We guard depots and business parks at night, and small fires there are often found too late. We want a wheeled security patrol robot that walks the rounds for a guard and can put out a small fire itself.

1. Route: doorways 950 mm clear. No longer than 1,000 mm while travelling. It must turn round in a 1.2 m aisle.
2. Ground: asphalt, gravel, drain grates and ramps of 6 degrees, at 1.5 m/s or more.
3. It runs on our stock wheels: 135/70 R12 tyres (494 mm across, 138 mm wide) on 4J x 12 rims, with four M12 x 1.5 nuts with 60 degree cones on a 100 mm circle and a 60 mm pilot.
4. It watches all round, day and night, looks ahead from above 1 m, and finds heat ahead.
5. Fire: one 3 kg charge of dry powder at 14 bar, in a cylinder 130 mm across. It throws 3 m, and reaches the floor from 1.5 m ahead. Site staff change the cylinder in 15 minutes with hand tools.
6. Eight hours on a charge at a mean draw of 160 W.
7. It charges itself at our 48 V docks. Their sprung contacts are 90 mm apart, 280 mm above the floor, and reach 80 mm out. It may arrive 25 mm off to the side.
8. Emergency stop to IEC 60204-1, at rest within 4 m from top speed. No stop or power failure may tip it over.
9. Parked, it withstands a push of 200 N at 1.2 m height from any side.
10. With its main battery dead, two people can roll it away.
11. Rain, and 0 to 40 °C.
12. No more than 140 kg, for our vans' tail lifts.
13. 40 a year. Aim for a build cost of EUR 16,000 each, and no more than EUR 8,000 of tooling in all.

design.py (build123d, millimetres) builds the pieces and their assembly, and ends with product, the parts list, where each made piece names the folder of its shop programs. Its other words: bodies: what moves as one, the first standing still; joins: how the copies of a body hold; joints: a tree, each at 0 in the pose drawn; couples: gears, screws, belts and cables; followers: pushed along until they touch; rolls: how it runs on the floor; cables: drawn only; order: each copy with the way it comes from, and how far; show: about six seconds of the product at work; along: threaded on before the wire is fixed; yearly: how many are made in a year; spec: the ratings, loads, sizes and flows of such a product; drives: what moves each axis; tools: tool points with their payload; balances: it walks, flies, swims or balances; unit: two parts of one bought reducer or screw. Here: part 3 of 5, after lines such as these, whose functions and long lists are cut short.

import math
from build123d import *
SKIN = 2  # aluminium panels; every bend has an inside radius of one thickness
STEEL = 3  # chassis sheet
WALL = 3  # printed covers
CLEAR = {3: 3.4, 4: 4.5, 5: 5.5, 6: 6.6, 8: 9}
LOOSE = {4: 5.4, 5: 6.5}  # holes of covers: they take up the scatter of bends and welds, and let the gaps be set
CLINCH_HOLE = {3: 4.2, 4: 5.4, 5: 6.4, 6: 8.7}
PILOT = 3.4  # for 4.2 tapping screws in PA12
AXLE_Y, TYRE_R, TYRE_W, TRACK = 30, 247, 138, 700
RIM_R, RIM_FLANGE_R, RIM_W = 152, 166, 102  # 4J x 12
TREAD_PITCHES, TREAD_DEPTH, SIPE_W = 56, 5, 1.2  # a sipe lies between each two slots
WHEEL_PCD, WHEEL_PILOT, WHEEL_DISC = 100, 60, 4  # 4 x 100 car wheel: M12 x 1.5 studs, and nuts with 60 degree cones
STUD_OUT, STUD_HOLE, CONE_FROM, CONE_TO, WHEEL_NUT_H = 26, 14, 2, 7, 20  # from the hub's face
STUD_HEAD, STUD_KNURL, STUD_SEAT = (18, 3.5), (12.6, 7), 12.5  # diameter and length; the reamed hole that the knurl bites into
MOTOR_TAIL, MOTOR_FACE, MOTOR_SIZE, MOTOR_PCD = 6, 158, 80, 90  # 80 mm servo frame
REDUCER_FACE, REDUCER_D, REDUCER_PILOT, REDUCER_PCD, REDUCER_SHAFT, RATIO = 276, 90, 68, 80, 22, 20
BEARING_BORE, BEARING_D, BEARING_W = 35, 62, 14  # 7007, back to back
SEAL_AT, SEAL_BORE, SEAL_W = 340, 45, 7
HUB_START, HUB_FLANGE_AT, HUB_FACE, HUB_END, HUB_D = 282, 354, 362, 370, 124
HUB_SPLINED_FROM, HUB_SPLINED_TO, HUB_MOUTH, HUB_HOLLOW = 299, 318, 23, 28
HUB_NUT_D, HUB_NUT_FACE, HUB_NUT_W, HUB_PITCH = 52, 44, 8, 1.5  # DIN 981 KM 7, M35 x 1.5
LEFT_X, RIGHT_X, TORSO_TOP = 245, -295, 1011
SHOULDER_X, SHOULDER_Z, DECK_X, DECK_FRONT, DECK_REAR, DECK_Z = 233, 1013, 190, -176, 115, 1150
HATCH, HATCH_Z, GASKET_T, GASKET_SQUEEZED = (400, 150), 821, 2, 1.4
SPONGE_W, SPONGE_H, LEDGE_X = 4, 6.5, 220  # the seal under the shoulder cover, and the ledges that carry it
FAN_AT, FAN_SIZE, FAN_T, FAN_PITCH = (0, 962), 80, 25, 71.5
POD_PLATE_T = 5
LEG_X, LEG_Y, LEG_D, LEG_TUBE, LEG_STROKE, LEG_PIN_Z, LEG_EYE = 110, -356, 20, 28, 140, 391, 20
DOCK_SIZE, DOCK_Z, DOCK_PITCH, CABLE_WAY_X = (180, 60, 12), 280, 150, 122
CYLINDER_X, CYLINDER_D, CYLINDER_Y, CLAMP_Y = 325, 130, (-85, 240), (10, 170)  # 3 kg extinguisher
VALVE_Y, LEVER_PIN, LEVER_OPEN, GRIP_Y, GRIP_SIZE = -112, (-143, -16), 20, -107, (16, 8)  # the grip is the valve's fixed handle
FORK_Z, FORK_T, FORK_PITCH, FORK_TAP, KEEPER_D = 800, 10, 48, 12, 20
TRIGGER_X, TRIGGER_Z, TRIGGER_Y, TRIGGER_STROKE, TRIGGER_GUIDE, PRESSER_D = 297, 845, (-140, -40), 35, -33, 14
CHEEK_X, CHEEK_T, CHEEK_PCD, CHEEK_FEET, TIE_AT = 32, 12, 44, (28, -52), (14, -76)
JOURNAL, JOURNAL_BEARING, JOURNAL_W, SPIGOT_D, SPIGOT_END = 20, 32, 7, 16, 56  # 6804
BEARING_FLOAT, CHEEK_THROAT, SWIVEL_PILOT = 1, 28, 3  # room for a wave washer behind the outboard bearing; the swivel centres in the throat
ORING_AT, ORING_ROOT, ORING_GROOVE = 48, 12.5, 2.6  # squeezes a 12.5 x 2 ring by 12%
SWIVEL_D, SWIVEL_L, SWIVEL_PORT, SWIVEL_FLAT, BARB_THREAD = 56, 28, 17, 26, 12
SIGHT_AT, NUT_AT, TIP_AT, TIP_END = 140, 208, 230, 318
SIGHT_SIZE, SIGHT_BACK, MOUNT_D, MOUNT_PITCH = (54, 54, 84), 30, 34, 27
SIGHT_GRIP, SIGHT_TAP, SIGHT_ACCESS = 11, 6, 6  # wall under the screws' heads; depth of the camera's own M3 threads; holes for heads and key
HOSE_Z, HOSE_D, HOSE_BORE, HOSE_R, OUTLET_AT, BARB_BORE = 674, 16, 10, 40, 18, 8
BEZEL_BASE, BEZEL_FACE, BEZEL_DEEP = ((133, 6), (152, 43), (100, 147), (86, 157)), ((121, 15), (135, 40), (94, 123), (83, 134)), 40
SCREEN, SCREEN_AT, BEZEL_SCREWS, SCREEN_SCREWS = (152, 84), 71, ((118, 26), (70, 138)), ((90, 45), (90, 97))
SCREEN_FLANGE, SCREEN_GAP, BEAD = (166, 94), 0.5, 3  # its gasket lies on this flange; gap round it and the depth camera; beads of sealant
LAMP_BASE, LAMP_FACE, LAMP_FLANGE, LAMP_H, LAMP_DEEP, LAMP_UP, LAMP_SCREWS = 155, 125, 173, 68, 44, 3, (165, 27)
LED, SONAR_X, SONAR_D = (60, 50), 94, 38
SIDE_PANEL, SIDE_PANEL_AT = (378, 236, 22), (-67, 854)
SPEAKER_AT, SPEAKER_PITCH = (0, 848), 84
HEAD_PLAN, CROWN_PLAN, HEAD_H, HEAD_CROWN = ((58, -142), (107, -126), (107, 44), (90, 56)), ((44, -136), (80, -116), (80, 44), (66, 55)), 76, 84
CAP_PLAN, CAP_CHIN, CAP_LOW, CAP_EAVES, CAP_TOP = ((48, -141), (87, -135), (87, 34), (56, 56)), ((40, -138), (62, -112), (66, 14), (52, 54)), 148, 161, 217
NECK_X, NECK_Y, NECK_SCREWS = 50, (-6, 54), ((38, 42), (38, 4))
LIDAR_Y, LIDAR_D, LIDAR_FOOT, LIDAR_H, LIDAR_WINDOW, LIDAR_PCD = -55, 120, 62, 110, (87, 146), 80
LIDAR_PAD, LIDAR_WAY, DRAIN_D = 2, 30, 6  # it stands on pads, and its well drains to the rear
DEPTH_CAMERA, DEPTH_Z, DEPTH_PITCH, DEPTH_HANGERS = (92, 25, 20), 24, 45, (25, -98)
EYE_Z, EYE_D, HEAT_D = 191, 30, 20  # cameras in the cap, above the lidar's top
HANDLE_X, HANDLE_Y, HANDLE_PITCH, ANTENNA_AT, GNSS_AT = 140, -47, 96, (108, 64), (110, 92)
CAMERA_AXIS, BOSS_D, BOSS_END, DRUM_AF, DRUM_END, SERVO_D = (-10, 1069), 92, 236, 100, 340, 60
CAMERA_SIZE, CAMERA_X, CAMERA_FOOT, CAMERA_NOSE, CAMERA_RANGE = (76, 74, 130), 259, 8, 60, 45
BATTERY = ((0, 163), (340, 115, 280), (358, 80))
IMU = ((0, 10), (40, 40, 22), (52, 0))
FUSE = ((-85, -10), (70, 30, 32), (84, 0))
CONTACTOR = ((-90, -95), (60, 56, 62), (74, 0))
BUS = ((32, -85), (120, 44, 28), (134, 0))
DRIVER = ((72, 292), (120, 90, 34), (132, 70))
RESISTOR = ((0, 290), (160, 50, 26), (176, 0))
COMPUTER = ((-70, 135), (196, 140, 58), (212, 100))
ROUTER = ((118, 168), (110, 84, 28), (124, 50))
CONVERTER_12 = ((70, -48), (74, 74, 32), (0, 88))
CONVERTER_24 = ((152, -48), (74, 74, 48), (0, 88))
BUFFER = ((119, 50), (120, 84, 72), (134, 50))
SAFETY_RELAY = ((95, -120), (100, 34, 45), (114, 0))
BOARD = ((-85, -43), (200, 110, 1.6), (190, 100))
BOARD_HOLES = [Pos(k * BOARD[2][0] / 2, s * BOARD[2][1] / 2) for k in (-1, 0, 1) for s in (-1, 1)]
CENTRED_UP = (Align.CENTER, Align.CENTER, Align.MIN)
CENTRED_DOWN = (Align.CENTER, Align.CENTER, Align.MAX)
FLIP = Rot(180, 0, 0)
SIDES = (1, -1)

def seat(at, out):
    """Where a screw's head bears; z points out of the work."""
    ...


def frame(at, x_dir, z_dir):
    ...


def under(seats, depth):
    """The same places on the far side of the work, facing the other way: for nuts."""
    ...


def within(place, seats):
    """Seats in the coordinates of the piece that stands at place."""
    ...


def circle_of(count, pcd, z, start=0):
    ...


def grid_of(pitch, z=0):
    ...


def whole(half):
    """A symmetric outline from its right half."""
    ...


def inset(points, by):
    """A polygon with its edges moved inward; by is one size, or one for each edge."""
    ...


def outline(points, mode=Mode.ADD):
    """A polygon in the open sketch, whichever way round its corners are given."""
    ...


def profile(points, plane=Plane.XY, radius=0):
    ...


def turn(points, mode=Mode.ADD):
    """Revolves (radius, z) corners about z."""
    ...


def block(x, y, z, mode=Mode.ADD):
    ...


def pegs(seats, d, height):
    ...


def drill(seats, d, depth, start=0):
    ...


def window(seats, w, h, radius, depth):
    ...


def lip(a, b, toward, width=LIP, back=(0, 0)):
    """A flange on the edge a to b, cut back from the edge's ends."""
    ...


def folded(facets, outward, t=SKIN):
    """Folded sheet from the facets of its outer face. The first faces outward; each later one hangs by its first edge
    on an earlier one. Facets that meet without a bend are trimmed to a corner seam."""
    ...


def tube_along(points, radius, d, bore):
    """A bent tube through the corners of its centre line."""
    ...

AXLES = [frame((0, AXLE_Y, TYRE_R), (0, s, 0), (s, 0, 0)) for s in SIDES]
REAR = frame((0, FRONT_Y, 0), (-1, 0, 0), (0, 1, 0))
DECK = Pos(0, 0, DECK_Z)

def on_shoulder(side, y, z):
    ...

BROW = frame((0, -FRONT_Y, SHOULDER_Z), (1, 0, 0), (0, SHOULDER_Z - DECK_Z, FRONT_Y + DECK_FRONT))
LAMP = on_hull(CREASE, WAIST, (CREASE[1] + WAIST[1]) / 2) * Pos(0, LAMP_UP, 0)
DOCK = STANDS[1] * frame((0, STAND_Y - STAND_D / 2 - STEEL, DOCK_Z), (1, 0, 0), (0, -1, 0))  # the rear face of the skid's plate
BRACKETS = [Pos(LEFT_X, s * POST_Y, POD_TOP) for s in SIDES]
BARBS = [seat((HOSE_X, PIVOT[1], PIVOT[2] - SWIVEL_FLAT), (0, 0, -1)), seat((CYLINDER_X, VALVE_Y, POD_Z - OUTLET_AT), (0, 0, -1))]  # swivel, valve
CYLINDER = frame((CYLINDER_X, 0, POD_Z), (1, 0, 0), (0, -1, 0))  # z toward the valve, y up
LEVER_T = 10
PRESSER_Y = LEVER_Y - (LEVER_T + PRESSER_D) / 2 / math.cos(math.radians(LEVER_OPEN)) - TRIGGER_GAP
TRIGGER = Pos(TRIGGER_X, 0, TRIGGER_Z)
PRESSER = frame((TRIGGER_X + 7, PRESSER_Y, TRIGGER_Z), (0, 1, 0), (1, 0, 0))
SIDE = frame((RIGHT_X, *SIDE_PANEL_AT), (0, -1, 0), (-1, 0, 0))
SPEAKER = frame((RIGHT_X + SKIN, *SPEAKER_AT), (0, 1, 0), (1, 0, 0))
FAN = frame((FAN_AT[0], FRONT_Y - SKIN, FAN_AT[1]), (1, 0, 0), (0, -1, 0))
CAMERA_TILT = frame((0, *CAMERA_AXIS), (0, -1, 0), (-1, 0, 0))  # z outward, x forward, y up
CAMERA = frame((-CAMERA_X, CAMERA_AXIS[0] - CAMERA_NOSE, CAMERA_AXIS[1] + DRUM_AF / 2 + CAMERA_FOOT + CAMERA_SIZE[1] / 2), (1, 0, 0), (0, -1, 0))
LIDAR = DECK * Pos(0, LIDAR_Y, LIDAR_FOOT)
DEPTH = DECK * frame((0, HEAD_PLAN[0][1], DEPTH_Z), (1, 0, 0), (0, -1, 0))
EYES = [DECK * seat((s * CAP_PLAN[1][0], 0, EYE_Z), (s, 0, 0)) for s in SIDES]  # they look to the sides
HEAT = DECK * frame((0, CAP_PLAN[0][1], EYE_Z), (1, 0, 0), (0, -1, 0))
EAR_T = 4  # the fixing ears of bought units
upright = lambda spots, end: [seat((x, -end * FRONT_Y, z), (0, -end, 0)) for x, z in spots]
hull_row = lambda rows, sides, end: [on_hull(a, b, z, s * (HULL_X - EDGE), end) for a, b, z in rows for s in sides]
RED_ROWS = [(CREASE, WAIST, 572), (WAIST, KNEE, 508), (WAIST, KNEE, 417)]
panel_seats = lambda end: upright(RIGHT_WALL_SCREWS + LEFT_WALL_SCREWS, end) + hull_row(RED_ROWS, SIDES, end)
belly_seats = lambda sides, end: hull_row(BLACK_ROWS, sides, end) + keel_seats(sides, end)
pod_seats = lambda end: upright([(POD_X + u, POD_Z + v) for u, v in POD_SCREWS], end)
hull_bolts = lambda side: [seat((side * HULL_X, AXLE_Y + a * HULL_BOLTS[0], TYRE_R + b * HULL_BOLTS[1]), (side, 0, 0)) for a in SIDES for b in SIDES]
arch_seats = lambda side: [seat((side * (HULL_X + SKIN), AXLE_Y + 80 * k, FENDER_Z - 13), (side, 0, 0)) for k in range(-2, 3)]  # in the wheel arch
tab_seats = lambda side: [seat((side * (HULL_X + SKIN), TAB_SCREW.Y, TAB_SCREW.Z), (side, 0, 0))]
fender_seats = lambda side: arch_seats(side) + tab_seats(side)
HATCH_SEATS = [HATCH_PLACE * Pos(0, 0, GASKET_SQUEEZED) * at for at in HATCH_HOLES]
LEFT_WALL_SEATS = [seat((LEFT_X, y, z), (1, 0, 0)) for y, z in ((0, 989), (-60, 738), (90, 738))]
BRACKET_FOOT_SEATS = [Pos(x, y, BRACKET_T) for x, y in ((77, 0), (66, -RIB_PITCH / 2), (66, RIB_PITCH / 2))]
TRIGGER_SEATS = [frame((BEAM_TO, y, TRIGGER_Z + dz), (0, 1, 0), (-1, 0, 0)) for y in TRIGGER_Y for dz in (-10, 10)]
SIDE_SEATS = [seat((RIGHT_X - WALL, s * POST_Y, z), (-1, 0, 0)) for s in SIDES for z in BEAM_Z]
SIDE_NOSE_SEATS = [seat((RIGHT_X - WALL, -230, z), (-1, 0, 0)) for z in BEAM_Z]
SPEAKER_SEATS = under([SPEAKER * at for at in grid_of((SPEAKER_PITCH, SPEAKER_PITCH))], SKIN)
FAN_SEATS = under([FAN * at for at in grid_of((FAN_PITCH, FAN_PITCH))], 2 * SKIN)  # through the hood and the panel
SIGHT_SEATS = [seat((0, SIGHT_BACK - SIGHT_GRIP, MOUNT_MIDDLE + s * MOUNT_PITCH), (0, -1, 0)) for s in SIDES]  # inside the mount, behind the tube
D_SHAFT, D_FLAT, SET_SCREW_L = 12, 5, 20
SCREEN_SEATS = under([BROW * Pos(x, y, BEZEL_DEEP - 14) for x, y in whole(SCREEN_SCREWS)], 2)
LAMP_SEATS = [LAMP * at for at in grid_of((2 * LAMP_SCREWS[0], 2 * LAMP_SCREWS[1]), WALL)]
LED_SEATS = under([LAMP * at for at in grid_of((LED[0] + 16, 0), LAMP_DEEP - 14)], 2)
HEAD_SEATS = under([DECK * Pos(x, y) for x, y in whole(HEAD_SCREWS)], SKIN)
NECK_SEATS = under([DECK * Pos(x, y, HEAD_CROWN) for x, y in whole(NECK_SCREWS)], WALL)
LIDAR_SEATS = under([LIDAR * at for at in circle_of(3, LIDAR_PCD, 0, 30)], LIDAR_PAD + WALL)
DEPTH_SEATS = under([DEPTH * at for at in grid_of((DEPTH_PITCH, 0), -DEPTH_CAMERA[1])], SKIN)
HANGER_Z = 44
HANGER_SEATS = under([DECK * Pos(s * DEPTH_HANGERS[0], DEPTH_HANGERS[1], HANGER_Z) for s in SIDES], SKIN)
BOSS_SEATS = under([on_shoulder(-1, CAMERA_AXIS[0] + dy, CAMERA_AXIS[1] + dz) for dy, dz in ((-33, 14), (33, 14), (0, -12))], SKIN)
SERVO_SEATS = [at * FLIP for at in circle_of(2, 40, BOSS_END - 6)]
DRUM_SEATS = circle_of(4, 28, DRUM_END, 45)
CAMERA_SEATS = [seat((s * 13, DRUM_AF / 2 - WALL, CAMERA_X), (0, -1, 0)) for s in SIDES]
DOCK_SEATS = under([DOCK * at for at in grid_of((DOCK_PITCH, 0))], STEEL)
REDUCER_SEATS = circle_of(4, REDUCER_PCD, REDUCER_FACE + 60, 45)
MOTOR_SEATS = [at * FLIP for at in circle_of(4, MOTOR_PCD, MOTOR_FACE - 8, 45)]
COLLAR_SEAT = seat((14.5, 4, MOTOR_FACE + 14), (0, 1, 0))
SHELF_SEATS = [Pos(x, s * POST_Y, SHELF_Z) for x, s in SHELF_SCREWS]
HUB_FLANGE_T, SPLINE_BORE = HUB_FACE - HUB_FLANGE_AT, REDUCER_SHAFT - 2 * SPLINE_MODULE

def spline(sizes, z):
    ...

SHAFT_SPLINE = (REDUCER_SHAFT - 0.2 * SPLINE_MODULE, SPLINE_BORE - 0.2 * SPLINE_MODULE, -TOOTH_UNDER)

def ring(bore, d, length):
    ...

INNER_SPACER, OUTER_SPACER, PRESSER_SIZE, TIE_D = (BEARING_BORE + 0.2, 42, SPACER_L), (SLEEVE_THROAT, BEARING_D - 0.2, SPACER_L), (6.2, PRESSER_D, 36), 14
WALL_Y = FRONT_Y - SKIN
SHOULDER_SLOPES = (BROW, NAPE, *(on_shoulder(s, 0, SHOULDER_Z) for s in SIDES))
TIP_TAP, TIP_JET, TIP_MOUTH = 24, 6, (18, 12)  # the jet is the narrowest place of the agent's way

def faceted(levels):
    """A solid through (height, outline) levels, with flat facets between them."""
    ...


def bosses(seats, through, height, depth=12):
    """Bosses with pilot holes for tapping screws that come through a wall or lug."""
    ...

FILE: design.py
SCREEN_STEP = BEZEL_DEEP - WALL - GASKET_SQUEEZED  # the face of the screen's flange


def make_screen_gasket():
    with BuildPart() as gasket:
        with BuildSketch():
            RectangleRounded(*SCREEN_FLANGE, 2)
            Rectangle(*SCREEN, mode=Mode.SUBTRACT)
        extrude(amount=GASKET_T)
    return gasket.part


SONARS = [LAMP * Pos(s * SONAR_X, 0, LAMP_DEEP) for s in SIDES]


def make_lamp_housing():
    plan = lambda wall: inset(whole([(LAMP_BASE, 0), (LAMP_FACE, LAMP_DEEP)]), [wall, wall, wall, 0])
    with BuildPart() as housing:
        Box(2 * LAMP_FLANGE, LAMP_H, WALL, align=CENTRED_UP)
        extrude(profile(plan(0), Plane.XZ), LAMP_H / 2, both=True)
        block((-36, 36), (0, LAMP_H / 2 + 6), (0, LAMP_DEEP))
        extrude(profile(plan(WALL), Plane.XZ), LAMP_H / 2 - WALL, both=True, mode=Mode.SUBTRACT)
        block((-33, 33), (0, LAMP_H / 2 + 3), (0, LAMP_DEEP - WALL), Mode.SUBTRACT)
        bosses(within(LAMP, LED_SEATS), 2, 12)
        window([Pos(0, 0, LAMP_DEEP)], LED[0] + 1, LED[1] + 1, 3, WALL)
        drill(within(LAMP, SONARS), SONAR_D + 0.6, WALL)
        drill(within(LAMP, LAMP_SEATS), LOOSE[4], WALL)
    return housing.part


def make_side_panel():
    length, height, deep = SIDE_PANEL
    seats = within(SIDE, SIDE_SEATS + SIDE_NOSE_SEATS)
    grille = SIDE.inverse() * SPEAKER
    with BuildPart() as panel:
        with BuildSketch():
            RectangleRounded(length, height, 14)
        extrude(amount=deep)
        fillet(panel.edges().group_by(Axis.Z)[-1], 6)
        window([FLIP], length - 2 * WALL, height - 2 * WALL, 11, deep - WALL)
        pegs([s * Pos(0, 0, -WALL) for s in seats], 17, deep - 2)
        drill([s * FLIP for s in seats], 11.5, deep)
        drill(seats, LOOSE[5], WALL)
        window([Pos(grille.position.X, grille.position.Y + 9 * k, deep) for k in range(-4, 5)], 80, 4, 1.5, WALL)
    return panel.part


def make_head_base():
    plan, crown = whole(HEAD_PLAN), whole(CROWN_PLAN)
    floor = Pos(0, LIDAR_Y, LIDAR_FOOT - LIDAR_PAD)
    drain = seat((0, HEAD_PLAN[-1][1], LIDAR_FOOT - LIDAR_PAD + DRAIN_D / 2 - 0.5), (0, 1, 0))
    drain_l = HEAD_PLAN[-1][1] - LIDAR_Y - LIDAR_D / 2 + 2
    with BuildPart() as head:
        add(faceted([(0, plan), (HEAD_H, plan), (HEAD_CROWN, crown)]))
        add(faceted([(0, inset(plan, WALL)), (HEAD_H - WALL, inset(plan, WALL)), (HEAD_CROWN - WALL, inset(crown, WALL))]), mode=Mode.SUBTRACT)
        pegs([floor * Pos(0, 0, -WALL)], LIDAR_D + 7, HEAD_CROWN - LIDAR_FOOT + LIDAR_PAD + 1)
        pegs([drain * FLIP], DRAIN_D + 4, drain_l)
        drill([floor * FLIP], LIDAR_D + 1, HEAD_CROWN)
        drill([drain], DRAIN_D, drain_l)
        pegs([s * Pos(0, 0, -WALL) * FLIP for s in within(DECK, LIDAR_SEATS)], 14, LIDAR_PAD)
        drill([floor], LIDAR_WAY, WALL)
        drill(within(DECK, LIDAR_SEATS), CLEAR[4], WALL + LIDAR_PAD)
        drill(within(DECK, NECK_SEATS), CLEAR[4], WALL)
        drill([Pos(0, 30, HEAD_CROWN)], 24, WALL)
        bosses(within(DECK, HEAD_SEATS), SKIN, HEAD_H - 1)
        bosses(within(DECK, HANGER_SEATS), SKIN, LIDAR_FOOT - LIDAR_PAD - HANGER_Z - 1)
        with BuildSketch(Plane(DECK.inverse() * DEPTH)):
            SlotOverall(DEPTH_CAMERA[0] + 2 * SCREEN_GAP, DEPTH_CAMERA[2] + 2 * SCREEN_GAP)
        extrude(amount=-WALL, mode=Mode.SUBTRACT)
    return head.part


def make_head_cap():
    """The cap over the lidar, with the neck that carries it from behind."""
    plan, chin = whole(CAP_PLAN), whole(CAP_CHIN)
    neck = whole([(NECK_X, NECK_Y[0]), (NECK_X, NECK_Y[1])])
    with BuildPart() as cap:
        add(faceted([(CAP_LOW, chin), (CAP_EAVES, plan), (CAP_TOP, plan)]))
        extrude(profile(neck, Plane.XY.offset(HEAD_CROWN)), CAP_LOW - HEAD_CROWN)
        add(faceted([(CAP_LOW + WALL, inset(chin, 1.5)), (CAP_EAVES + 2, inset(plan, WALL)), (CAP_TOP - WALL, inset(plan, WALL))]), mode=Mode.SUBTRACT)
        drill([Pos(0, LIDAR_Y, CAP_EAVES)], LIDAR_D + 2, CAP_EAVES)
        block((WALL - NECK_X, NECK_X - WALL), (10, NECK_Y[1] - WALL), (HEAD_CROWN, CAP_LOW + WALL + 1), Mode.SUBTRACT)
        for x, y in whole(NECK_SCREWS[:1]):
            block((x - math.copysign(6, x), math.copysign(NECK_X - 1, x)), (y - 6, NECK_Y[1] - 1), (HEAD_CROWN, HEAD_CROWN + 18))
        drill(within(DECK, NECK_SEATS), PILOT, 12, WALL)
        drill([seat((s * NECK_X, 0, 118), (s, 0, 0)) for s in SIDES], 4, 14)  # microphone ports
        drill(within(DECK, EYES), EYE_D + 0.6, WALL + 1)
        drill(within(DECK, [HEAT]), HEAT_D + 0.6, WALL + 1)
    return cap.part


def make_camera_bracket():
    back = HEAD_PLAN[0][1] + DEPTH_CAMERA[1]
    web = [(x, back, z) for x, z in whole([(34, DEPTH_Z - 8), (34, HANGER_Z)])]
    with BuildPart() as bracket:
        add(folded([web, lip(web[1], web[2], (0, 1, 0), 28)], (0, -1, 0)))
        drill(within(DECK, DEPTH_SEATS), CLEAR[3], SKIN)
        drill(within(DECK, HANGER_SEATS), CLEAR[4], SKIN)
        drill(within(DECK, [DEPTH]), 10, SKIN, DEPTH_CAMERA[1])
    return bracket.part


CAMERA_CABLE_R = 37


def make_camera_boss():
    """A wedge that stands the tilt servo square on the shoulder's slope."""
    slope = CAMERA_TILT.inverse() * on_shoulder(-1, *CAMERA_AXIS)
    with BuildPart() as boss:
        pegs([Pos(0, 0, DECK_X)], BOSS_D, BOSS_END - DECK_X)
        split(bisect_by=Plane(slope), keep=Keep.TOP)
        drill(SERVO_SEATS, CLEAR[4], 6)
        drill([s * FLIP for s in SERVO_SEATS], 8, 40)
        drill(within(CAMERA_TILT, BOSS_SEATS), PILOT, 12, SKIN)
        drill([Pos(0, CAMERA_CABLE_R, BOSS_END)], 11, 50)
        drill([Pos(0, 18, BOSS_END)], 16, 50)
    return boss.part


def make_camera_drum():
    octagon = lambda across: [(across / 2 / math.cos(math.pi / 8) * math.cos(a), across / 2 / math.cos(math.pi / 8) * math.sin(a))
        for a in (math.pi / 8 * (2 * k + 1) for k in range(8))]
    levels = lambda wall, end: [(BOSS_END + 1, octagon(DRUM_AF - 2 * wall)), (DRUM_END - 20 - wall / 2, octagon(DRUM_AF - 2 * wall)),
        (end, octagon(DRUM_AF - 32 - wall / 2))]
    with BuildPart() as drum:
        add(faceted(levels(0, DRUM_END)))
        add(faceted(levels(WALL, DRUM_END - 5)), mode=Mode.SUBTRACT)
        drill(DRUM_SEATS, CLEAR[4], 5)
        drill(CAMERA_SEATS, CLEAR[4], WALL)
        drill([s * Pos(0, 0, DRUM_AF - WALL) for s in CAMERA_SEATS], 8, WALL)  # drains, and the key's way to the camera's screws
        drill([seat((0, DRUM_AF / 2, CAMERA_X), (0, 1, 0))], 10, WALL)
    return drum.part


def make_control_board():
    with BuildPart() as board:
        Box(*BOARD[1], align=CENTRED_UP)
        drill(BOARD_HOLES, 3.2, BOARD[1][2], -BOARD[1][2])
    return board.part


# ================================================================ standard parts
def hexagon(across_flats, z0, z1, mode=Mode.ADD):
    with BuildSketch(Plane.XY.offset(z0)) as sketch:
        RegularPolygon(across_flats / 2, 6, major_radius=False)
    extrude(sketch.sketch, z1 - z0, mode=mode)


def shank(d, length):
    return [(d / 2, 0), (d / 2, 0.12 * d - length), (0.38 * d, -length), (0, -length)]


def make_button_screw(d, length):
    """ISO 7380"""
    radius, high, key = {3: (2.85, 1.65, 2), 4: (3.8, 2.2, 2.5), 5: (4.75, 2.75, 3)}[d]
    with BuildPart() as screw:
        with BuildSketch(Plane.XZ):
            with BuildLine():
                Polyline((radius, 0.15 * high), (radius, 0), *shank(d, length), (0, high), (0.4 * radius, high))
                RadiusArc((0.4 * radius, high), (radius, 0.15 * high), radius)
            make_face()
        revolve(axis=Axis.Z)
        hexagon(key, high / 2, high, Mode.SUBTRACT)
    return screw.part

def make_cap_screw(d, length):
    """ISO 4762"""
    radius, key = {3: (2.75, 2.5), 4: (3.5, 3), 5: (4.25, 4), 6: (5, 5), 8: (6.5, 6)}[d]
    with BuildPart() as screw:
        turn([(0, d), (radius - 0.1 * d, d), (radius, 0.9 * d), (radius, 0), *shank(d, length)])
        hexagon(key, 0.45 * d, d, Mode.SUBTRACT)
    return screw.part


def make_countersunk_screw(d, length):
    """ISO 10642"""
    with BuildPart() as screw:
        turn([(0, 0), (1.12 * d, 0), (d / 2, -0.62 * d), *shank(d, length)[1:]])
        hexagon(0.6 * d, -0.4 * d, 0, Mode.SUBTRACT)
    return screw.part


def make_tapping_screw(length):
    with BuildPart() as screw:
        turn([(0, 3.5), (2.6, 3.5), (4, 2), (4, 0), (2.1, 0), (2.1, 3.4 - length), (0.4, -length), (0, -length)])
        hexagon(3, 1.5, 3.5, Mode.SUBTRACT)
    return screw.part


def make_set_screw(d, length):
    """ISO 4026"""
    with BuildPart() as screw:
        turn([(0, 0), *shank(d, length)])
        hexagon(d / 2, -0.6 * d, 0, Mode.SUBTRACT)
    return screw.part


def make_thumb_screw():
    """DIN 653, M5 x 10"""
    with BuildPart() as screw:
        turn([(0, 4), (KEEPER_D / 2 - 0.5, 4), (KEEPER_D / 2, 3.5), (KEEPER_D / 2, 0), *shank(5, FORK_T)])
    return screw.part


def make_wheel_stud():
    """Pressed in from behind the flange: its head takes the nut's pull, its knurl the nut's torque."""
    (head, high), (knurl, length), back = STUD_HEAD, STUD_KNURL, -HUB_FLANGE_T
    with BuildPart() as stud:
        turn([(0, STUD_OUT), (5, STUD_OUT), (6, STUD_OUT - 1), (6, back + length + 0.5), (knurl / 2, back + length), (knurl / 2, back), (head / 2, back),
            (head / 2, back - high + 1), (head / 2 - 1, back - high), (0, back - high)])
    return stud.part


def make_hub_nut():
    """DIN 981. Its narrow face bears on the inner ring."""
    with BuildPart() as nut:
        turn([(BEARING_BORE / 2, 0), (HUB_NUT_FACE / 2, 0), (HUB_NUT_D / 2, -2.3), (HUB_NUT_D / 2, -HUB_NUT_W), (BEARING_BORE / 2, -HUB_NUT_W)])
        with Locations(*circle_of(4, HUB_NUT_D, 0)):
            Box(4, 5, HUB_NUT_W, align=CENTRED_DOWN, mode=Mode.SUBTRACT)
    return nut.part


cone_at = lambda z: (STUD_HOLE / 2 + (z - CONE_FROM) * math.tan(math.radians(30)), z)  # (radius, z) on the cone of wheel nut and seat


def make_wheel_nut():
    with BuildPart() as nut:
        hexagon(19, CONE_FROM + 0.5, WHEEL_NUT_H)
        turn([(6, CONE_FROM + 0.5), cone_at(CONE_FROM + 0.5), cone_at(WHEEL_NUT_H), (6, WHEEL_NUT_H)], Mode.INTERSECT)
    return nut.part


def make_nut(d, across_flats, height, collar=0):
    corner = across_flats / math.sqrt(3)
    with BuildPart() as nut:
        hexagon(across_flats, 0, height)
        turn([(0, 0), (0.48 * across_flats, 0), (corner + 0.1, 0.12 * height), (corner + 0.1, 0.88 * height), (0.48 * across_flats, height), (0, height)], Mode.INTERSECT)
        if collar:
            pegs([Pos(0, 0, height)], 0.9 * across_flats, collar)
        drill([Pos(0, 0, height + collar)], d, height + collar)
    return nut.part


def make_clinch_nut(d):
    radius, high = {4: (3.95, 2), 5: (4.35, 2), 6: (5.5, 4)}[d]
    with BuildPart() as nut:
        turn([(d / 2, -0.9), (CLINCH_HOLE[d] / 2, -0.9), (CLINCH_HOLE[d] / 2, 0), (radius, 0), (radius, high), (d / 2, high)])
    return nut.part


def make_outer_ring(split_d, d, width, face_d):
    """A ball bearing's outer ring, with its balls and its seals, which lie below the faces."""
    with BuildPart() as part:
        turn([(split_d / 2 + 0.1, 0.3), (face_d / 2, 0.3), (face_d / 2, 0), (d / 2, 0), (d / 2, width), (face_d / 2, width), (face_d / 2, width - 0.3),
            (split_d / 2 + 0.1, width - 0.3)])
    return part.part


TILT_SPLIT, TILT_BALL, TILT_PITCH = 23.8, 3.5, 26


def make_tilt_inner_ring():
    with BuildPart() as part:
        add(ring(JOURNAL, TILT_SPLIT, JOURNAL_W))
        with Locations((0, 0, JOURNAL_W / 2)):
            Torus(TILT_PITCH / 2, TILT_BALL / 2 + 0.05, mode=Mode.SUBTRACT)
    return part.part


def make_tilt_outer_ring():
    """Its balls run in the inner ring's groove, and hold it there against the wave washer."""
    with BuildPart() as part:
        add(make_outer_ring(TILT_SPLIT, JOURNAL_BEARING, JOURNAL_W, 28.6))
        with Locations((0, 0, JOURNAL_W / 2)):
            Torus(TILT_PITCH / 2, TILT_BALL / 2)
    return part.part


def make_circlip(bore, d, thickness, opening):
    with BuildPart() as clip:
        add(ring(bore, d, thickness))
        block((0, d), (-opening / 2, opening / 2), (0, thickness), Mode.SUBTRACT)
    return clip.part


def make_wave_washer():
    """Its three waves are 0.2 higher than the room that it stands in."""
    with BuildPart() as washer:
        with BuildSketch(Plane.XY.offset(BEARING_FLOAT / 2 - 0.15)):
            Circle(JOURNAL_BEARING / 2 - 0.2)
            Circle(CHEEK_THROAT / 2 + 0.3, mode=Mode.SUBTRACT)
        extrude(amount=0.3)
        for start, z in ((0, -0.1), (60, BEARING_FLOAT / 2)):
            with Locations(*circle_of(3, (JOURNAL_BEARING + CHEEK_THROAT) / 2, z, start)):
                Box(1.2, 3, BEARING_FLOAT / 2 + 0.1, align=CENTRED_UP)
    return washer.part


def make_blow_off_cap():
    """0.4 larger than the mouth; it lies below the notch, where the rain runs off. The agent blows it out."""
    with BuildPart() as cap:
        turn([(0, 0), (TIP_MOUTH[0] / 2 - 0.5, 0), (TIP_MOUTH[0] / 2 + 0.2, 1), (TIP_MOUTH[0] / 2 + 0.2, 5.5), (0, 6.5)])
    return cap.part


def make_shoulder_seal():
    """Sponge rubber on the walls' ledges and inside the top edges of front and rear; the shoulder cover presses a third of the way into it."""
    half = SHOULDER_X - 1.5
    with BuildPart() as seal:
        block((-half, half), (-WALL_Y, WALL_Y), (TORSO_TOP, TORSO_TOP + SPONGE_H))
        block((-196, LEDGE_X - 2), (-WALL_Y, WALL_Y), (TORSO_TOP - SPONGE_H, TORSO_TOP))
        block((SPONGE_W - half, half - SPONGE_W), (SPONGE_W - WALL_Y, WALL_Y - SPONGE_W), (TORSO_TOP - SPONGE_H, TORSO_TOP + SPONGE_H), Mode.SUBTRACT)
        for slope in SHOULDER_SLOPES:
            split(bisect_by=Plane(slope * Pos(0, 0, -0.5)), keep=Keep.BOTTOM)
    return seal.part


def make_lip_seal():
    """Its lip is 0.6 smaller than the shaft."""
    with BuildPart() as seal:
        turn([(BEARING_D / 2, 0), (BEARING_D / 2, SEAL_W), (SEAL_BORE / 2 + 0.8, SEAL_W), (SEAL_BORE / 2 - 0.3, 2.5), (SEAL_BORE / 2 - 0.3, 1.5), (SEAL_BORE / 2 + 2.5, 1),
            (SEAL_BORE / 2 + 2.5, 5), (BEARING_D / 2 - 2, 5), (BEARING_D / 2 - 2, 0)])
    return seal.part


def make_o_ring():
    with BuildPart() as seal:
        Torus(ORING_ROOT / 2 + 1, 1)
    return seal.part


def make_plug(bore, d, depth):
    """A soft plug for a tube's end, 0.6 larger than the bore."""
    with BuildPart() as plug:
        turn([(0, 3), (d / 2 - 2, 3), (d / 2, 1.5), (d / 2, 0), (bore / 2 + 0.3, 0), (bore / 2 + 0.3, 1 - depth), (bore / 2 - 0.5, -depth), (bore / 2 - 2, -depth),
            (bore / 2 - 2, 0), (0, 0)])
    return plug.part


def make_grommet(hole, blind=False):
    bore, groove, rim = 0 if blind else hole / 2 - 2, hole / 2, hole / 2 + 1
    with BuildPart() as grommet:
        turn([(bore, 1.5), (rim, 1.5), (rim, 0), (groove, 0), (groove, -SKIN), (rim, -SKIN), (rim, -SKIN - 1.5), (bore, -SKIN - 1.5)])
    return grommet.part


def make_edge_trim(size, sheet):
    """A rubber channel, cut to length and laid round a window."""
    with BuildPart() as trim:
        for top, deep, by, mode in ((1, sheet + 2, 3, Mode.ADD), (0, sheet, 4, Mode.SUBTRACT), (0, sheet, 0, Mode.ADD), (1, sheet + 2, -1, Mode.SUBTRACT)):
            with BuildSketch(Plane.XY.offset(top)):
                RectangleRounded(size[0] + 2 * by, size[1] + 2 * by, size[2] + by)
            extrude(amount=-deep, mode=mode)
    return trim.part


# ================================================================ wheels and their drives
def make_tyre():
    half, seat_z, pitch = TYRE_W / 2, RIM_W / 2, 360 / TREAD_PITCHES
    cuts = lambda start, z: [Rot(0, 0, (k + start + (s > 0) / 2) * pitch) * Pos(TYRE_R + 0.5, 0, s * z) * Rot(10, -s * 9, 0) for k in range(TREAD_PITCHES) for s in SIDES]
    with BuildPart() as tyre:
        with BuildSketch(Plane.XZ):
            with BuildLine():
                for s in SIDES:
                    Polyline((RIM_R, s * 40), (RIM_R, s * seat_z), (RIM_FLANGE_R - 4, s * seat_z), (RIM_FLANGE_R, s * (seat_z + 4)), (RIM_FLANGE_R + 1, s * 61))
                    ThreePointArc((RIM_FLANGE_R + 1, s * 61), (200, s * half), (234, s * 61))
                    ThreePointArc((234, s * 61), (240, s * 55.5), (243.5, s * 47))
                    ThreePointArc((RIM_R, s * 40), (198, s * (half - 7)), (232, s * 48))
                ThreePointArc((243.5, -47), (TYRE_R, 0), (243.5, 47))
                ThreePointArc((232, -48), (TYRE_R - 11, 0), (232, 48))
            make_face()
            for z, width in ((-30, 5), (-9, 4), (0, 1.5), (9, 4), (30, 5)):
                with Locations((TYRE_R, z)):
                    Rectangle(2 * TREAD_DEPTH + 2, width, mode=Mode.SUBTRACT)
            for s in SIDES:  # a rib round each sidewall
                outline([(180, s * (half - 4)), (185, s * (half - 4)), (185, s * (half - 0.3)), (180, s * (half - 1))])
        revolve(axis=Axis.Z)
        with Locations(*cuts(0, 41)):
            Box(2 * TREAD_DEPTH + 5, 3.5, 46, mode=Mode.SUBTRACT)
        with Locations(*cuts(0.5, 29)):
            Box(2 * TREAD_DEPTH + 1, SIPE_W, 32, mode=Mode.SUBTRACT)
    return tyre.part


def make_rim():
    seat_z, face = RIM_W / 2, HUB_FACE - TRACK / 2
    outer = [(RIM_FLANGE_R, seat_z + 10), (RIM_FLANGE_R, seat_z + 4), (RIM_FLANGE_R - 4, seat_z), (RIM_R, seat_z), (RIM_R, 30), (136, 22)]
    inner = [(133, 24), (RIM_R - 3, 32), (RIM_R - 3, seat_z + 3), (RIM_FLANGE_R - 5, seat_z + 3), (RIM_FLANGE_R - 3, seat_z + 5), (RIM_FLANGE_R - 3, seat_z + 10)]
    other = lambda points: [(r, -z) for r, z in reversed(points)]
    with BuildPart() as rim:
        turn(outer + other(outer) + other(inner) + inner)
        turn([(WHEEL_PILOT / 2, face), (72, face), (88, face + 10), (104, face + 10), (134, face - 4), (134, face + 1), (105, face + 14), (87, face + 14),
            (70, face + WHEEL_DISC), (WHEEL_PILOT / 2, face + WHEEL_DISC)])
        pegs(circle_of(4, WHEEL_PCD, face), 2 * STUD_HOLE, CONE_TO)
        drill(circle_of(4, WHEEL_PCD, face + CONE_TO), STUD_HOLE, CONE_TO)
        with Locations(*circle_of(4, WHEEL_PCD, face + CONE_FROM)):
            Cone(STUD_HOLE / 2, cone_at(CONE_TO)[0], CONE_TO - CONE_FROM, align=CENTRED_UP, mode=Mode.SUBTRACT)
        drill(circle_of(8, 228, face + 16, 22.5), 24, 22)
        pegs([frame((0, 141, 27), (1, 0, 0), (0, -0.5, 1))], 9, 28)  # valve
    return rim.part


MOTOR_PLUGS = [seat((0, MOTOR_SIZE / 2, z), (0, 1, 0)) for z in (30, 110)]  # encoder; power and brake


def make_motor_case():
    with BuildPart() as motor:
        with BuildSketch(Plane.XY.offset(MOTOR_TAIL)):
            Rectangle(MOTOR_SIZE, MOTOR_SIZE)
            with GridLocations(MOTOR_SIZE, MOTOR_SIZE, 2, 2):
                RectangleRounded(30, 30, 6, mode=Mode.SUBTRACT)
        extrude(amount=MOTOR_FACE - MOTOR_TAIL - 8)
        with BuildSketch(Plane.XY.offset(MOTOR_FACE - 8)):
            RectangleRounded(MOTOR_SIZE, MOTOR_SIZE, 8)
        extrude(amount=8)
        pegs([Pos(0, 0, MOTOR_FACE)], 70, 3)
        pegs(MOTOR_PLUGS, 18, 12)
        drill(MOTOR_SEATS, CLEAR[6], 8)
        drill([Pos(0, 0, MOTOR_FACE + 3)], 19.1, 60)
    return motor.part


def make_motor_rotor():
    with BuildPart() as rotor:
        pegs([Pos(0, 0, MOTOR_FACE - 56.8)], 19, 91.8)
    return rotor.part


def make_reducer_housing():
    with BuildPart() as reducer:
        with BuildSketch(Plane.XY.offset(MOTOR_FACE)):
            RectangleRounded(REDUCER_D, REDUCER_D, 14)
        extrude(amount=36)
        pegs([Pos(0, 0, MOTOR_FACE)], REDUCER_D, REDUCER_FACE - MOTOR_FACE)
        pegs([Pos(0, 0, REDUCER_FACE)], REDUCER_PILOT, 5)
        drill([Pos(0, 0, MOTOR_FACE) * FLIP], 70, 4)
        drill([Pos(0, 0, MOTOR_FACE) * FLIP], 40.1, 42.2)
        drill([Pos(0, 0, REDUCER_FACE + 5)], REDUCER_SHAFT + 0.1, REDUCER_FACE - MOTOR_FACE)
        drill([Pos(0, 0, MOTOR_FACE + 90.1)], 44.2, 19.7)
        drill([COLLAR_SEAT * FLIP], 8.5, REDUCER_D)
        drill(MOTOR_SEATS, 6, 15, 8)
        drill(REDUCER_SEATS, 6, 14, 60)
    return reducer.part


def make_reducer_input():
    with BuildPart() as hub:
        turn([(9.5, MOTOR_FACE + 5), (20, MOTOR_FACE + 5), (20, MOTOR_FACE + 42), (8, MOTOR_FACE + 42), (8, MOTOR_FACE + 70), (0, MOTOR_FACE + 70), (0, MOTOR_FACE + 37),
            (9.5, MOTOR_FACE + 37)])
        block((0, 21), (-0.75, 0.75), (MOTOR_FACE + 5, MOTOR_FACE + 30), Mode.SUBTRACT)  # slit of the clamping collar
        drill([COLLAR_SEAT * FLIP], 7.5, 20)
        drill([COLLAR_SEAT], CLEAR[4], 4)
        drill([COLLAR_SEAT], 4, 20)
    return hub.part


def make_reducer_output():
    start = HUB_START - 0.5
    with BuildPart() as shaft:
        turn([(0, MOTOR_FACE + 70.5), (22, MOTOR_FACE + 70.5), (22, MOTOR_FACE + 90), (REDUCER_SHAFT / 2, MOTOR_FACE + 90), (REDUCER_SHAFT / 2, start), (0, start)])
        extrude(spline(SHAFT_SPLINE, start), HUB_SPLINED_TO - 1 - start)
    return shaft.part


# ================================================================ actuators
def make_leg_case():
    with BuildPart() as case:
        with BuildSketch(Plane.XY.offset(335)):
            with Locations((-20, 0)):
                SlotOverall(80, 40)
        extrude(amount=37)
        block((-LEG_EYE / 2, LEG_EYE / 2), (-LEG_EYE / 2, LEG_EYE / 2), (372, LEG_PIN_Z + 10))
        pegs([Pos(0, 0, 150)], LEG_TUBE, 185)
        pegs([Pos(-40, 0, 250)], 38, 85)
        with BuildSketch(Plane((-40, 0, 250))):  # a 5 mm key in the motor's tail winds the leg by hand
            RegularPolygon(2.5, 6, major_radius=False)
        extrude(amount=8, mode=Mode.SUBTRACT)
        drill([Pos(0, 0, 150) * FLIP], LEG_D + 0.1, 40 + LEG_STROKE)
        drill([seat((0, LEG_EYE / 2, LEG_PIN_Z), (0, 1, 0))], 8.2, LEG_EYE)
    return case.part


def make_leg_rod():
    with BuildPart() as rod:
        pegs([Pos(0, 0, 6)], LEG_D, 184)
        drill([Pos(0, 0, 6) * FLIP], 8, 16)
    return rod.part


def make_leg_foot():
    with BuildPart() as foot:
        turn([(0, 0), (9, 0), (11, 2), (11, 6), (4, 6), (4, 18), (0, 18)])
    return foot.part


TILT_MOTOR_SEATS = circle_of(4, CHEEK_PCD, 34, 45)


def make_tilt_motor():
    with BuildPart() as motor:
        extrude(profile([(-24, -24), (38, -24), (38, 24), (-24, 24)], radius=6), 34)
        pegs([seat((38, 8, 18), (1, 0, 0))], 31, 72)
        pegs([Pos(0, 0, 34)], 26, 10)  # absolute encoder
        drill(TILT_MOTOR_SEATS, CLEAR[4], 34)
        drill([FLIP], D_SHAFT + 0.1, 20.2)
    return motor.part


def make_tilt_shaft():
    with BuildPart() as shaft:
        pegs([Pos(0, 0, -CHEEK_X - CHEEK_T - 20)], D_SHAFT, 48)
        block((-D_SHAFT, D_SHAFT), (-D_SHAFT, -D_FLAT), (-30, 0), Mode.SUBTRACT)
    return shaft.part


def make_trigger_case():
    wall = LEFT_X - TRIGGER_X
    with BuildPart() as case:
        for y, half in zip(TRIGGER_Y, (10, 15)):
            block((wall, 14), (y - half, y + half), (-18, 18))
        pegs([seat((0, -152, 0), (0, 1, 0))], 24, 107)
        pegs([seat((TRIGGER_GUIDE, -152, 0), (0, 1, 0))], 18, 70)
        pegs([seat((TRIGGER_GUIDE, -85, 0), (0, 1, 0))], 30, 60)  # motor
        drill([seat((0, -152, 0), (0, -1, 0))], 14.1, 47 + TRIGGER_STROKE)
        drill([seat((TRIGGER_GUIDE, -152, 0), (0, -1, 0))], 10.1, 32 + TRIGGER_STROKE)
        drill(within(TRIGGER, TRIGGER_SEATS), 5, 12, POD_PLATE_T + SKIN)
    return case.part


def make_trigger_rod():
    """A yoke on two rods, which take the moment of the presser beside it."""
    with BuildPart() as rod:
        block((TRIGGER_GUIDE - 7, 7), (PRESSER_Y - 9, PRESSER_Y + 9), (-7, 7))
        pegs([seat((TRIGGER_GUIDE, PRESSER_Y + 9, 0), (0, 1, 0))], 10, -122 - PRESSER_Y - 9)
        pegs([seat((0, PRESSER_Y + 9, 0), (0, 1, 0))], 14, -105 - PRESSER_Y - 9)
        drill([seat((7, PRESSER_Y, 0), (1, 0, 0))], 6, 17)
    return rod.part


def make_camera_servo():
    with BuildPart() as servo:
        pegs([Pos(0, 0, BOSS_END)], SERVO_D, DRUM_END - BOSS_END - 13)
        drill([Pos(0, 0, DRUM_END - 13)], 20.1, 20.2)
        drill(SERVO_SEATS, 4, 9, 6)
    return servo.part


def make_servo_flange():
    with BuildPart() as flange:
        pegs([Pos(0, 0, DRUM_END - 33)], 20, 21)
        pegs([Pos(0, 0, DRUM_END - 12.5)], 40, 7.5)
        drill(DRUM_SEATS, 4, 7, 5)
    return flange.part


# ================================================================ extinguisher and hose
GAUGE, GAUGE_L = seat((0, 0, -VALVE_Y), (1, 0, 0)), 26


def make_extinguisher():
    radius, top, bottom = CYLINDER_D / 2, -CYLINDER_Y[0], -CYLINDER_Y[1]
    outlet = seat((0, 0, -VALVE_Y), (0, -1, 0))
    with BuildPart() as cylinder:
        with BuildSketch(Plane.XZ):
            with BuildLine():
                Polyline((18, top), (18, top + 12), (15, top + 12), (15, top + 50), (0, top + 50), (0, bottom), (radius - 8, bottom), (radius, bottom + 8),
                    (radius, top - 52))
                RadiusArc((radius, top - 52), (18, top), -54)
            make_face()
        revolve(axis=Axis.Z)
        block((-GRIP_SIZE[0] / 2, GRIP_SIZE[0] / 2), (0, 100), (-GRIP_Y - GRIP_SIZE[1] / 2, -GRIP_Y + GRIP_SIZE[1] / 2))
        for s in SIDES:
            block((s * 8.3, s * 11), (LEVER_PIN[1] - 7, -4), (top + 40, 6 - LEVER_PIN[0]))
        pegs([seat((-9, LEVER_PIN[1], -LEVER_PIN[0]), (1, 0, 0))], 5, 18)
        pegs([GAUGE], 24, GAUGE_L)
        pegs([outlet], 18, OUTLET_AT)
        drill(within(CYLINDER, BARBS[1:]), 12, 15)
        drill(within(CYLINDER, BARBS[1:]), BARB_BORE, OUTLET_AT + 3)
    return cylinder.part


def make_valve_lever():
    with BuildPart() as lever:
        block((-8, 8), (-LEVER_T / 2, LEVER_T / 2), (-5, 135))
        drill([seat((8, 0, 0), (1, 0, 0))], 5.1, 16)
    return lever.part


def make_cylinder_clamp():
    boss = seat((LEFT_X - CYLINDER_X, 0, 0), (-1, 0, 0))
    with BuildPart() as clamp:
        Cylinder(CYLINDER_D / 2 + 4, 25)
        Box(10, CYLINDER_D + 28, 25)  # hinge and hook
        pegs([boss * FLIP], 18, 14)
        block((0, 55), (CYLINDER_D / 2 + 6, CYLINDER_D / 2 + 11), (-8, 8))  # the catch's lever
        Cylinder(CYLINDER_D / 2, 25, mode=Mode.SUBTRACT)
        drill([boss], 8, 12)
    return clamp.part


HOSE_ENDS = [barb * Pos(0, 0, 6) for barb in BARBS]


def make_hose():
    a, b = (tuple(end.position) for end in HOSE_ENDS)
    return tube_along([a, (*a[:2], HOSE_Z), (*b[:2], HOSE_Z), b], HOSE_R, HOSE_D, HOSE_BORE)


def make_hose_barb():
    with BuildPart() as barb:
        hexagon(14, 0, 6)
        pegs([Pos(0, 0, -BARB_THREAD)], 12, BARB_THREAD)
        turn([(0, 6), (HOSE_BORE / 2, 6), (HOSE_BORE / 2, 16), (HOSE_BORE / 2 + 0.6, 16), (HOSE_BORE / 2 - 0.2, 20), (0, 20)])
        drill([Pos(0, 0, 20)], BARB_BORE, 20 + BARB_THREAD)
    return barb.part


def make_hose_clip():
    """Drawn tight, 0.3 into the hose."""
    with BuildPart() as clip:
        add(ring(HOSE_D - 0.6, HOSE_D + 1, 7))
        pegs([seat((HOSE_D / 2 + 3, -6, 3.5), (0, 1, 0))], 6, 14)
    return clip.part


# ================================================================ sensors, lamps and fittings
def make_lidar_body():
    low, high = (z - LIDAR_FOOT for z in LIDAR_WINDOW)
    radius = LIDAR_D / 2
    with BuildPart() as lidar:
        turn([(0, 0), (radius, 0), (radius, low), (radius - 3, low), (radius - 3, high), (radius, high), (radius, LIDAR_H - 6), (radius - 6, LIDAR_H), (0, LIDAR_H)])
        drill(within(LIDAR, LIDAR_SEATS), 4, 10, WALL + LIDAR_PAD)
    return lidar.part


def make_depth_camera():
    with BuildPart() as camera:
        with BuildSketch():
            SlotOverall(DEPTH_CAMERA[0], DEPTH_CAMERA[2])
        extrude(amount=-DEPTH_CAMERA[1])
        with BuildSketch():
            SlotOverall(DEPTH_CAMERA[0] - 5, DEPTH_CAMERA[2] - 5)
        extrude(amount=-2, mode=Mode.SUBTRACT)
        drill(within(DEPTH, DEPTH_SEATS), 3, 6, SKIN)
    return camera.part


def make_depth_seal():
    """Sealant that fills the gap round the depth camera, and stands as a bead behind the head's wall."""
    with BuildPart() as seal:
        for start, deep, by, mode in ((0, WALL, SCREEN_GAP, Mode.ADD), (WALL, BEAD, BEAD, Mode.ADD), (0, WALL + BEAD, 0, Mode.SUBTRACT)):
            with BuildSketch(Plane.XY.offset(-start)):
                SlotOverall(DEPTH_CAMERA[0] + 2 * by, DEPTH_CAMERA[2] + 2 * by)
            extrude(amount=-deep, mode=mode)
    return seal.part


def make_depth_glass():
    with BuildPart() as glass:
        with BuildSketch():
            SlotOverall(DEPTH_CAMERA[0] - 5, DEPTH_CAMERA[2] - 5)
        extrude(amount=-2)
        drill([Pos(x, 0) for x in (-30, -8, 12, 30)], 7, 0.5)
    return glass.part


def make_wide_camera():
    with BuildPart() as camera:
        turn([(0, 0), (4, -0.5), (6, 1), (EYE_D / 2, 1), (EYE_D / 2, -WALL), (EYE_D / 2 + 2, -WALL), (EYE_D / 2 + 2, -22), (0, -22)])
        drill(circle_of(6, 21, 1), 5, 0.5)  # infra-red lamps
    return camera.part


def make_heat_camera():
    with BuildPart() as camera:
        turn([(0, 0), (7, 0), (7, 1), (HEAT_D / 2, 1), (HEAT_D / 2, -WALL), (HEAT_D / 2 + 2, -WALL), (HEAT_D / 2 + 2, -22), (0, -22)])
    return camera.part


def make_sonar():
    with BuildPart() as sonar:
        turn([(0, 0), (SONAR_D / 2 - 1, 0), (SONAR_D / 2, -1), (SONAR_D / 2, -WALL), (SONAR_D / 2 + 2, -WALL), (SONAR_D / 2 + 2, -24), (0, -24)])
    return sonar.part


def make_side_camera():
    width, height, length = CAMERA_SIZE
    with BuildPart() as camera:
        with BuildSketch(Plane.XY.offset(-6)):
            RectangleRounded(width, height, 14)
        extrude(amount=6 - length)
        fillet(camera.edges().group_by(Axis.Z)[0], 10)
        with BuildSketch(Plane((0, -height / 2, -CAMERA_NOSE), x_dir=(1, 0, 0), z_dir=(0, -1, 0))):
            SlotOverall(38, 18, rotation=90)
        extrude(amount=CAMERA_FOOT)
        drill(within(CAMERA, [CAMERA_TILT * s for s in CAMERA_SEATS]), 4, 10, WALL)
    return camera.part


def make_side_camera_face():
    with BuildPart() as face:
        with BuildSketch():
            RectangleRounded(*CAMERA_SIZE[:2], 14)
        extrude(amount=-6)
        drill([Pos(0, 4)], 22, 3)  # lens
        drill([Pos(s * 19, -16) for s in SIDES], 20, 2)  # infra-red lamps
    return face.part


def make_sight_camera():
    width, deep, high = SIGHT_SIZE
    with BuildPart() as camera:
        block((-width / 2, width / 2), (SIGHT_BACK, SIGHT_BACK + deep), (NUT_AT - high, NUT_AT))
        drill([Pos(0, SIGHT_BACK + deep / 2, NUT_AT)], 16, 4)
        drill(SIGHT_SEATS, 3, SIGHT_TAP, SIGHT_GRIP)
    return camera.part


def make_screen():
    with BuildPart() as screen:
        with Locations((0, SCREEN_AT, BEZEL_DEEP - 16)):
            Box(*SCREEN_FLANGE, SCREEN_STEP - BEZEL_DEEP + 16, align=CENTRED_UP)
            Box(*SCREEN, 16, align=CENTRED_UP)
            Box(2 * SCREEN_SCREWS[0][0] + 12, 66, 2, align=CENTRED_UP)
        drill(within(BROW, SCREEN_SEATS), CLEAR[4], 2)
    return screen.part


def make_head_lamp():
    with BuildPart() as lamp:
        with BuildSketch(Plane.XY.offset(LAMP_DEEP)):
            RectangleRounded(*LED, 3)
        extrude(amount=-22)
        with Locations((0, 0, LAMP_DEEP - 16)):
            Box(LED[0] + 28, 16, 2, align=CENTRED_UP)
        with Locations((0, 0, LAMP_DEEP)), GridLocations(LED[0] / 3 - 1, LED[1] / 2 - 1, 3, 2):
            Cone(3, 9, 8, align=CENTRED_DOWN, mode=Mode.SUBTRACT)
        drill(within(LAMP, LED_SEATS), CLEAR[4], 2)
    return lamp.part


def make_status_lamp():
    with BuildPart() as lamp:
        Box(194, 256, 3, align=CENTRED_DOWN)
    return lamp.part


def make_handle():
    with BuildPart() as handle:
        add(tube_along([(0, -HANDLE_PITCH / 2, 0), (0, -HANDLE_PITCH / 2, 35), (0, HANDLE_PITCH / 2, 35), (0, HANDLE_PITCH / 2, 0)], 9, 8, 0))
        drill([at * FLIP for at in grid_of((0, HANDLE_PITCH))], 4, 11)
    return handle.part


def make_antenna():
    with BuildPart() as antenna:
        turn([(0, -11), (6, -11), (6, 0), (7.5, 0), (7.5, 8), (5.5, 10), (5.5, 60), (4.5, 62), (4, 185), (2.5, 215), (2, 262), (0, 262)])
    return antenna.part


def make_gnss_antenna():
    with BuildPart() as antenna:
        turn([(0, -11), (6, -11), (6, 0), (19, 0), (19, 8), (15, 13), (0, 14)])
    return antenna.part


def make_stop_button():
    with BuildPart() as button:
        turn([(0, -48), (10, -48), (10, -14), (11, -14), (11, 0), (15, 0), (15, 8), (9, 9), (9, 15), (20, 17), (20, 22), (14, 27), (0, 28)])
    return button.part


def make_isolator():
    with BuildPart() as switch:
        block((-25, 25), (-25, 25), (-40, -SKIN))
        pegs([Pos(0, 0, -SKIN)], 22, 14)
        block((-3, 3), (-10, 10), (12, 34))
        pegs([at * FLIP for at in grid_of((26, 0), -40)], 10, 8)
    return switch.part


def make_brake_release():
    with BuildPart() as switch:
        turn([(0, -48), (10, -48), (10, -14), (11, -14), (11, 0), (15, 0), (15, 7), (13, 9), (0, 9)])
        block((-1, 1), (-5, 5), (3, 9), Mode.SUBTRACT)
    return switch.part


def make_release_inlet():
    with BuildPart() as inlet:
        turn([(0, -27), (10, -27), (10, -14), (11, -14), (11, 0), (15, 0), (15, 7), (14, 8), (0, 8)])
    return inlet.part


def make_dock_contacts():
    """Two wide, bevelled pads, which the dock's sprung contacts find within 30 mm."""
    with BuildPart() as dock:
        Box(*DOCK_SIZE, align=CENTRED_UP)
        with BuildSketch(Plane.XY.offset(DOCK_SIZE[2])):
            with Locations(*grid_of((DOCK_SIZE[0] / 2, 0))):
                Rectangle(76, 52)
        extrude(amount=2, taper=60)
        drill(within(DOCK, DOCK_SEATS), 5, 10, STEEL)
    return dock.part


def make_air_filter():
    with BuildPart() as cassette:
        Box(190, 62, 6, align=CENTRED_DOWN)
        with GridLocations(90, 0, 2, 1):
            Box(86, 52, 6, align=CENTRED_DOWN, mode=Mode.SUBTRACT)  # the mat in these windows is not drawn
    return cassette.part


def make_fan():
    with BuildPart() as fan:
        with BuildSketch():
            RectangleRounded(FAN_SIZE, FAN_SIZE, 4)
            Circle(FAN_SIZE / 2 - 2, mode=Mode.SUBTRACT)
            Circle(15)
            Rectangle(FAN_SIZE, 3)
            Rectangle(3, FAN_SIZE)
        extrude(amount=FAN_T)
        for radius in (22, 30):  # finger guard
            turn([(radius - 1, FAN_T - 2), (radius + 1, FAN_T - 2), (radius + 1, FAN_T), (radius - 1, FAN_T)])
        drill(within(FAN, FAN_SEATS), CLEAR[4], FAN_T, 2 * SKIN)
    return fan.part


HOOD = REAR * Pos(-FAN_AT[0], FAN_AT[1])


def make_vent_hood():
    """Open below."""
    with BuildPart() as hood:
        with BuildSketch():
            RectangleRounded(FAN_SIZE + 4, FAN_SIZE + 4, 4)
        extrude(amount=SKIN)
        extrude(profile([(-40, 0), (38, 0), (30, 10), (-40, 22)], Plane.YZ), 30.5, both=True)
        extrude(profile([(-35, -1), (35, -1), (29, 8.6), (-41, 20.6), (-41, SKIN), (-35, SKIN)], Plane.YZ), 29, both=True, mode=Mode.SUBTRACT)
        drill(within(HOOD, FAN_SEATS), CLEAR[4], SKIN)
    return hood.part


def make_speaker():
    with BuildPart() as speaker:
        Box(SPEAKER_PITCH + 16, SPEAKER_PITCH + 16, 9, align=CENTRED_UP)
        turn([(0, 9), (42, 9), (26, 28), (26, 44), (0, 44)])
        turn([(0, 0), (38, 0), (10, 18), (0, 18)], Mode.SUBTRACT)
        drill(within(SPEAKER, SPEAKER_SEATS), 4, 9, SKIN)
    return speaker.part


# ================================================================ power and control units
def terminals(unit, *spots):
    return [Pos(x, y, unit[1][2]) for x, y in spots]


TERMINAL_H = 8
BATTERY_TERMINALS = terminals(BATTERY, (-128, -35), (-78, -35), (-28, -35))  # plus, minus, data
IMU_TERMINALS = terminals(IMU, (0, 0))
FUSE_TERMINALS = terminals(FUSE, (-22, 0), (22, 0))
CONTACTOR_TERMINALS = terminals(CONTACTOR, (-16, 10), (16, 10), (0, -16))  # in, out, coil
BUS_TERMINALS = terminals(BUS, *((24 * k, -11) for k in range(-2, 3)),  # live bar: contactor, isolator, two converters, buffer
    *((x, 11) for x in (-36, -12, 12, 36, 54)))  # switched feed, minus, two drivers; the dock's branch of the live bar
DRIVER_TERMINALS = [*terminals(DRIVER, (35, 25), (0, 25), (-35, 25), (0, -25)),  # supply, resistor, control, brake release
    *(seat((x, -DRIVER[1][1] / 2, 22), (0, -1, 0)) for x in (0, 35))]  # underneath: motor and brake, encoder
RESISTOR_TERMINALS = terminals(RESISTOR, (-60, 0), (60, 0))
TERMINALS_12 = terminals(CONVERTER_12, (24, -22), (-24, 0), (-24, -22), (0, 0), (-24, 22), (0, 22))  # in; speaker, screen, lidar, computer, router
TERMINALS_24 = terminals(CONVERTER_24, (18, -22), (-18, 22))  # in, out
BUFFER_TERMINALS = terminals(BUFFER, (40, -25), (-40, 0), (40, 25), (-40, -25))  # 48 V, CAN, 24 V for the brake release, 24 V back-up
SAFETY_TERMINALS = terminals(SAFETY_RELAY, (20, 0), (-35, 0))  # stop button, control board
COMPUTER_SOCKETS = [seat((x, COMPUTER[1][1] / 2, z), (0, 1, 0)) for x, z in (*((x, 26) for x in range(-81, 82, 18)), (0, 39))]  # they face the hatch
ROUTER_SOCKETS = terminals(ROUTER, *((x, 10) for x in range(-45, 46, 18)))


def eared_unit(unit, sockets, screw=4, fins=0):
    """A case with a fixing ear at each end."""
    _, size, pitch = unit
    with BuildPart() as case:
        with BuildSketch():
            RectangleRounded(*size[:2], 3)
        extrude(amount=size[2])
        Box(pitch[0] + 2 * screw + 3, pitch[1] + 16, EAR_T, align=CENTRED_UP)
        if fins:
            with Locations((0, 0, size[2])), GridLocations(size[0] / (fins + 1), 0, fins, 1):
                Box(6, size[1], 12, align=CENTRED_DOWN, mode=Mode.SUBTRACT)
        pegs(sockets, 12, TERMINAL_H)
        drill(grid_of(pitch, EAR_T), CLEAR[screw], EAR_T)
    return case.part

def make_battery():
    top = BATTERY[1][2]
    with BuildPart() as battery:
        add(eared_unit(BATTERY, BATTERY_TERMINALS, 6))
        for s in SIDES:  # handles
            add(tube_along([(s * 45, 20, top), (s * 45, 20, top + 32), (s * 150, 20, top + 32), (s * 150, 20, top)], 12, 10, 0))
    return battery.part


# ================================================================ fasteners: for each kind, its seats by the job that they do
on_both = lambda seats: {side: [axle * s for s in seats] for side, axle in zip(("left", "right"), AXLES)}
per_drive = lambda job, seats: {f"{side} {job}": found for side, found in on_both(seats).items()}
hull_nuts = lambda side: under([s for end in SIDES for s in hull_row(RED_ROWS, [side], end) + belly_seats([side], end)] + fender_seats(side), 2 * SKIN)
both_ends = lambda spots: [s for end in SIDES for s in upright(spots, end)]
BRACKET_FEET = [b * s for b in BRACKETS for s in BRACKET_FOOT_SEATS]
PRESSER_SEAT = PRESSER * Pos(0, 0, PRESSER_SIZE[2])

FASTENERS = {
    "Panel screw": {
        "front": panel_seats(1), "rear": panel_seats(-1), "front belly": belly_seats(SIDES, 1), "rear belly": belly_seats(SIDES, -1),
        "left hull": hull_bolts(1), "right hull": hull_bolts(-1), "left fender": arch_seats(1), "right fender": arch_seats(-1),
        "left fender tab": tab_seats(1), "right fender tab": tab_seats(-1),
        "left wall": LEFT_WALL_SEATS, "pod front": pod_seats(1), "pod cover": pod_seats(-1), "bracket feet": BRACKET_FEET,
        "side panel": SIDE_NOSE_SEATS, "hatch": HATCH_SEATS, "shelf front": SHELF_SEATS[:2], "shelf rear": SHELF_SEATS[2:]},
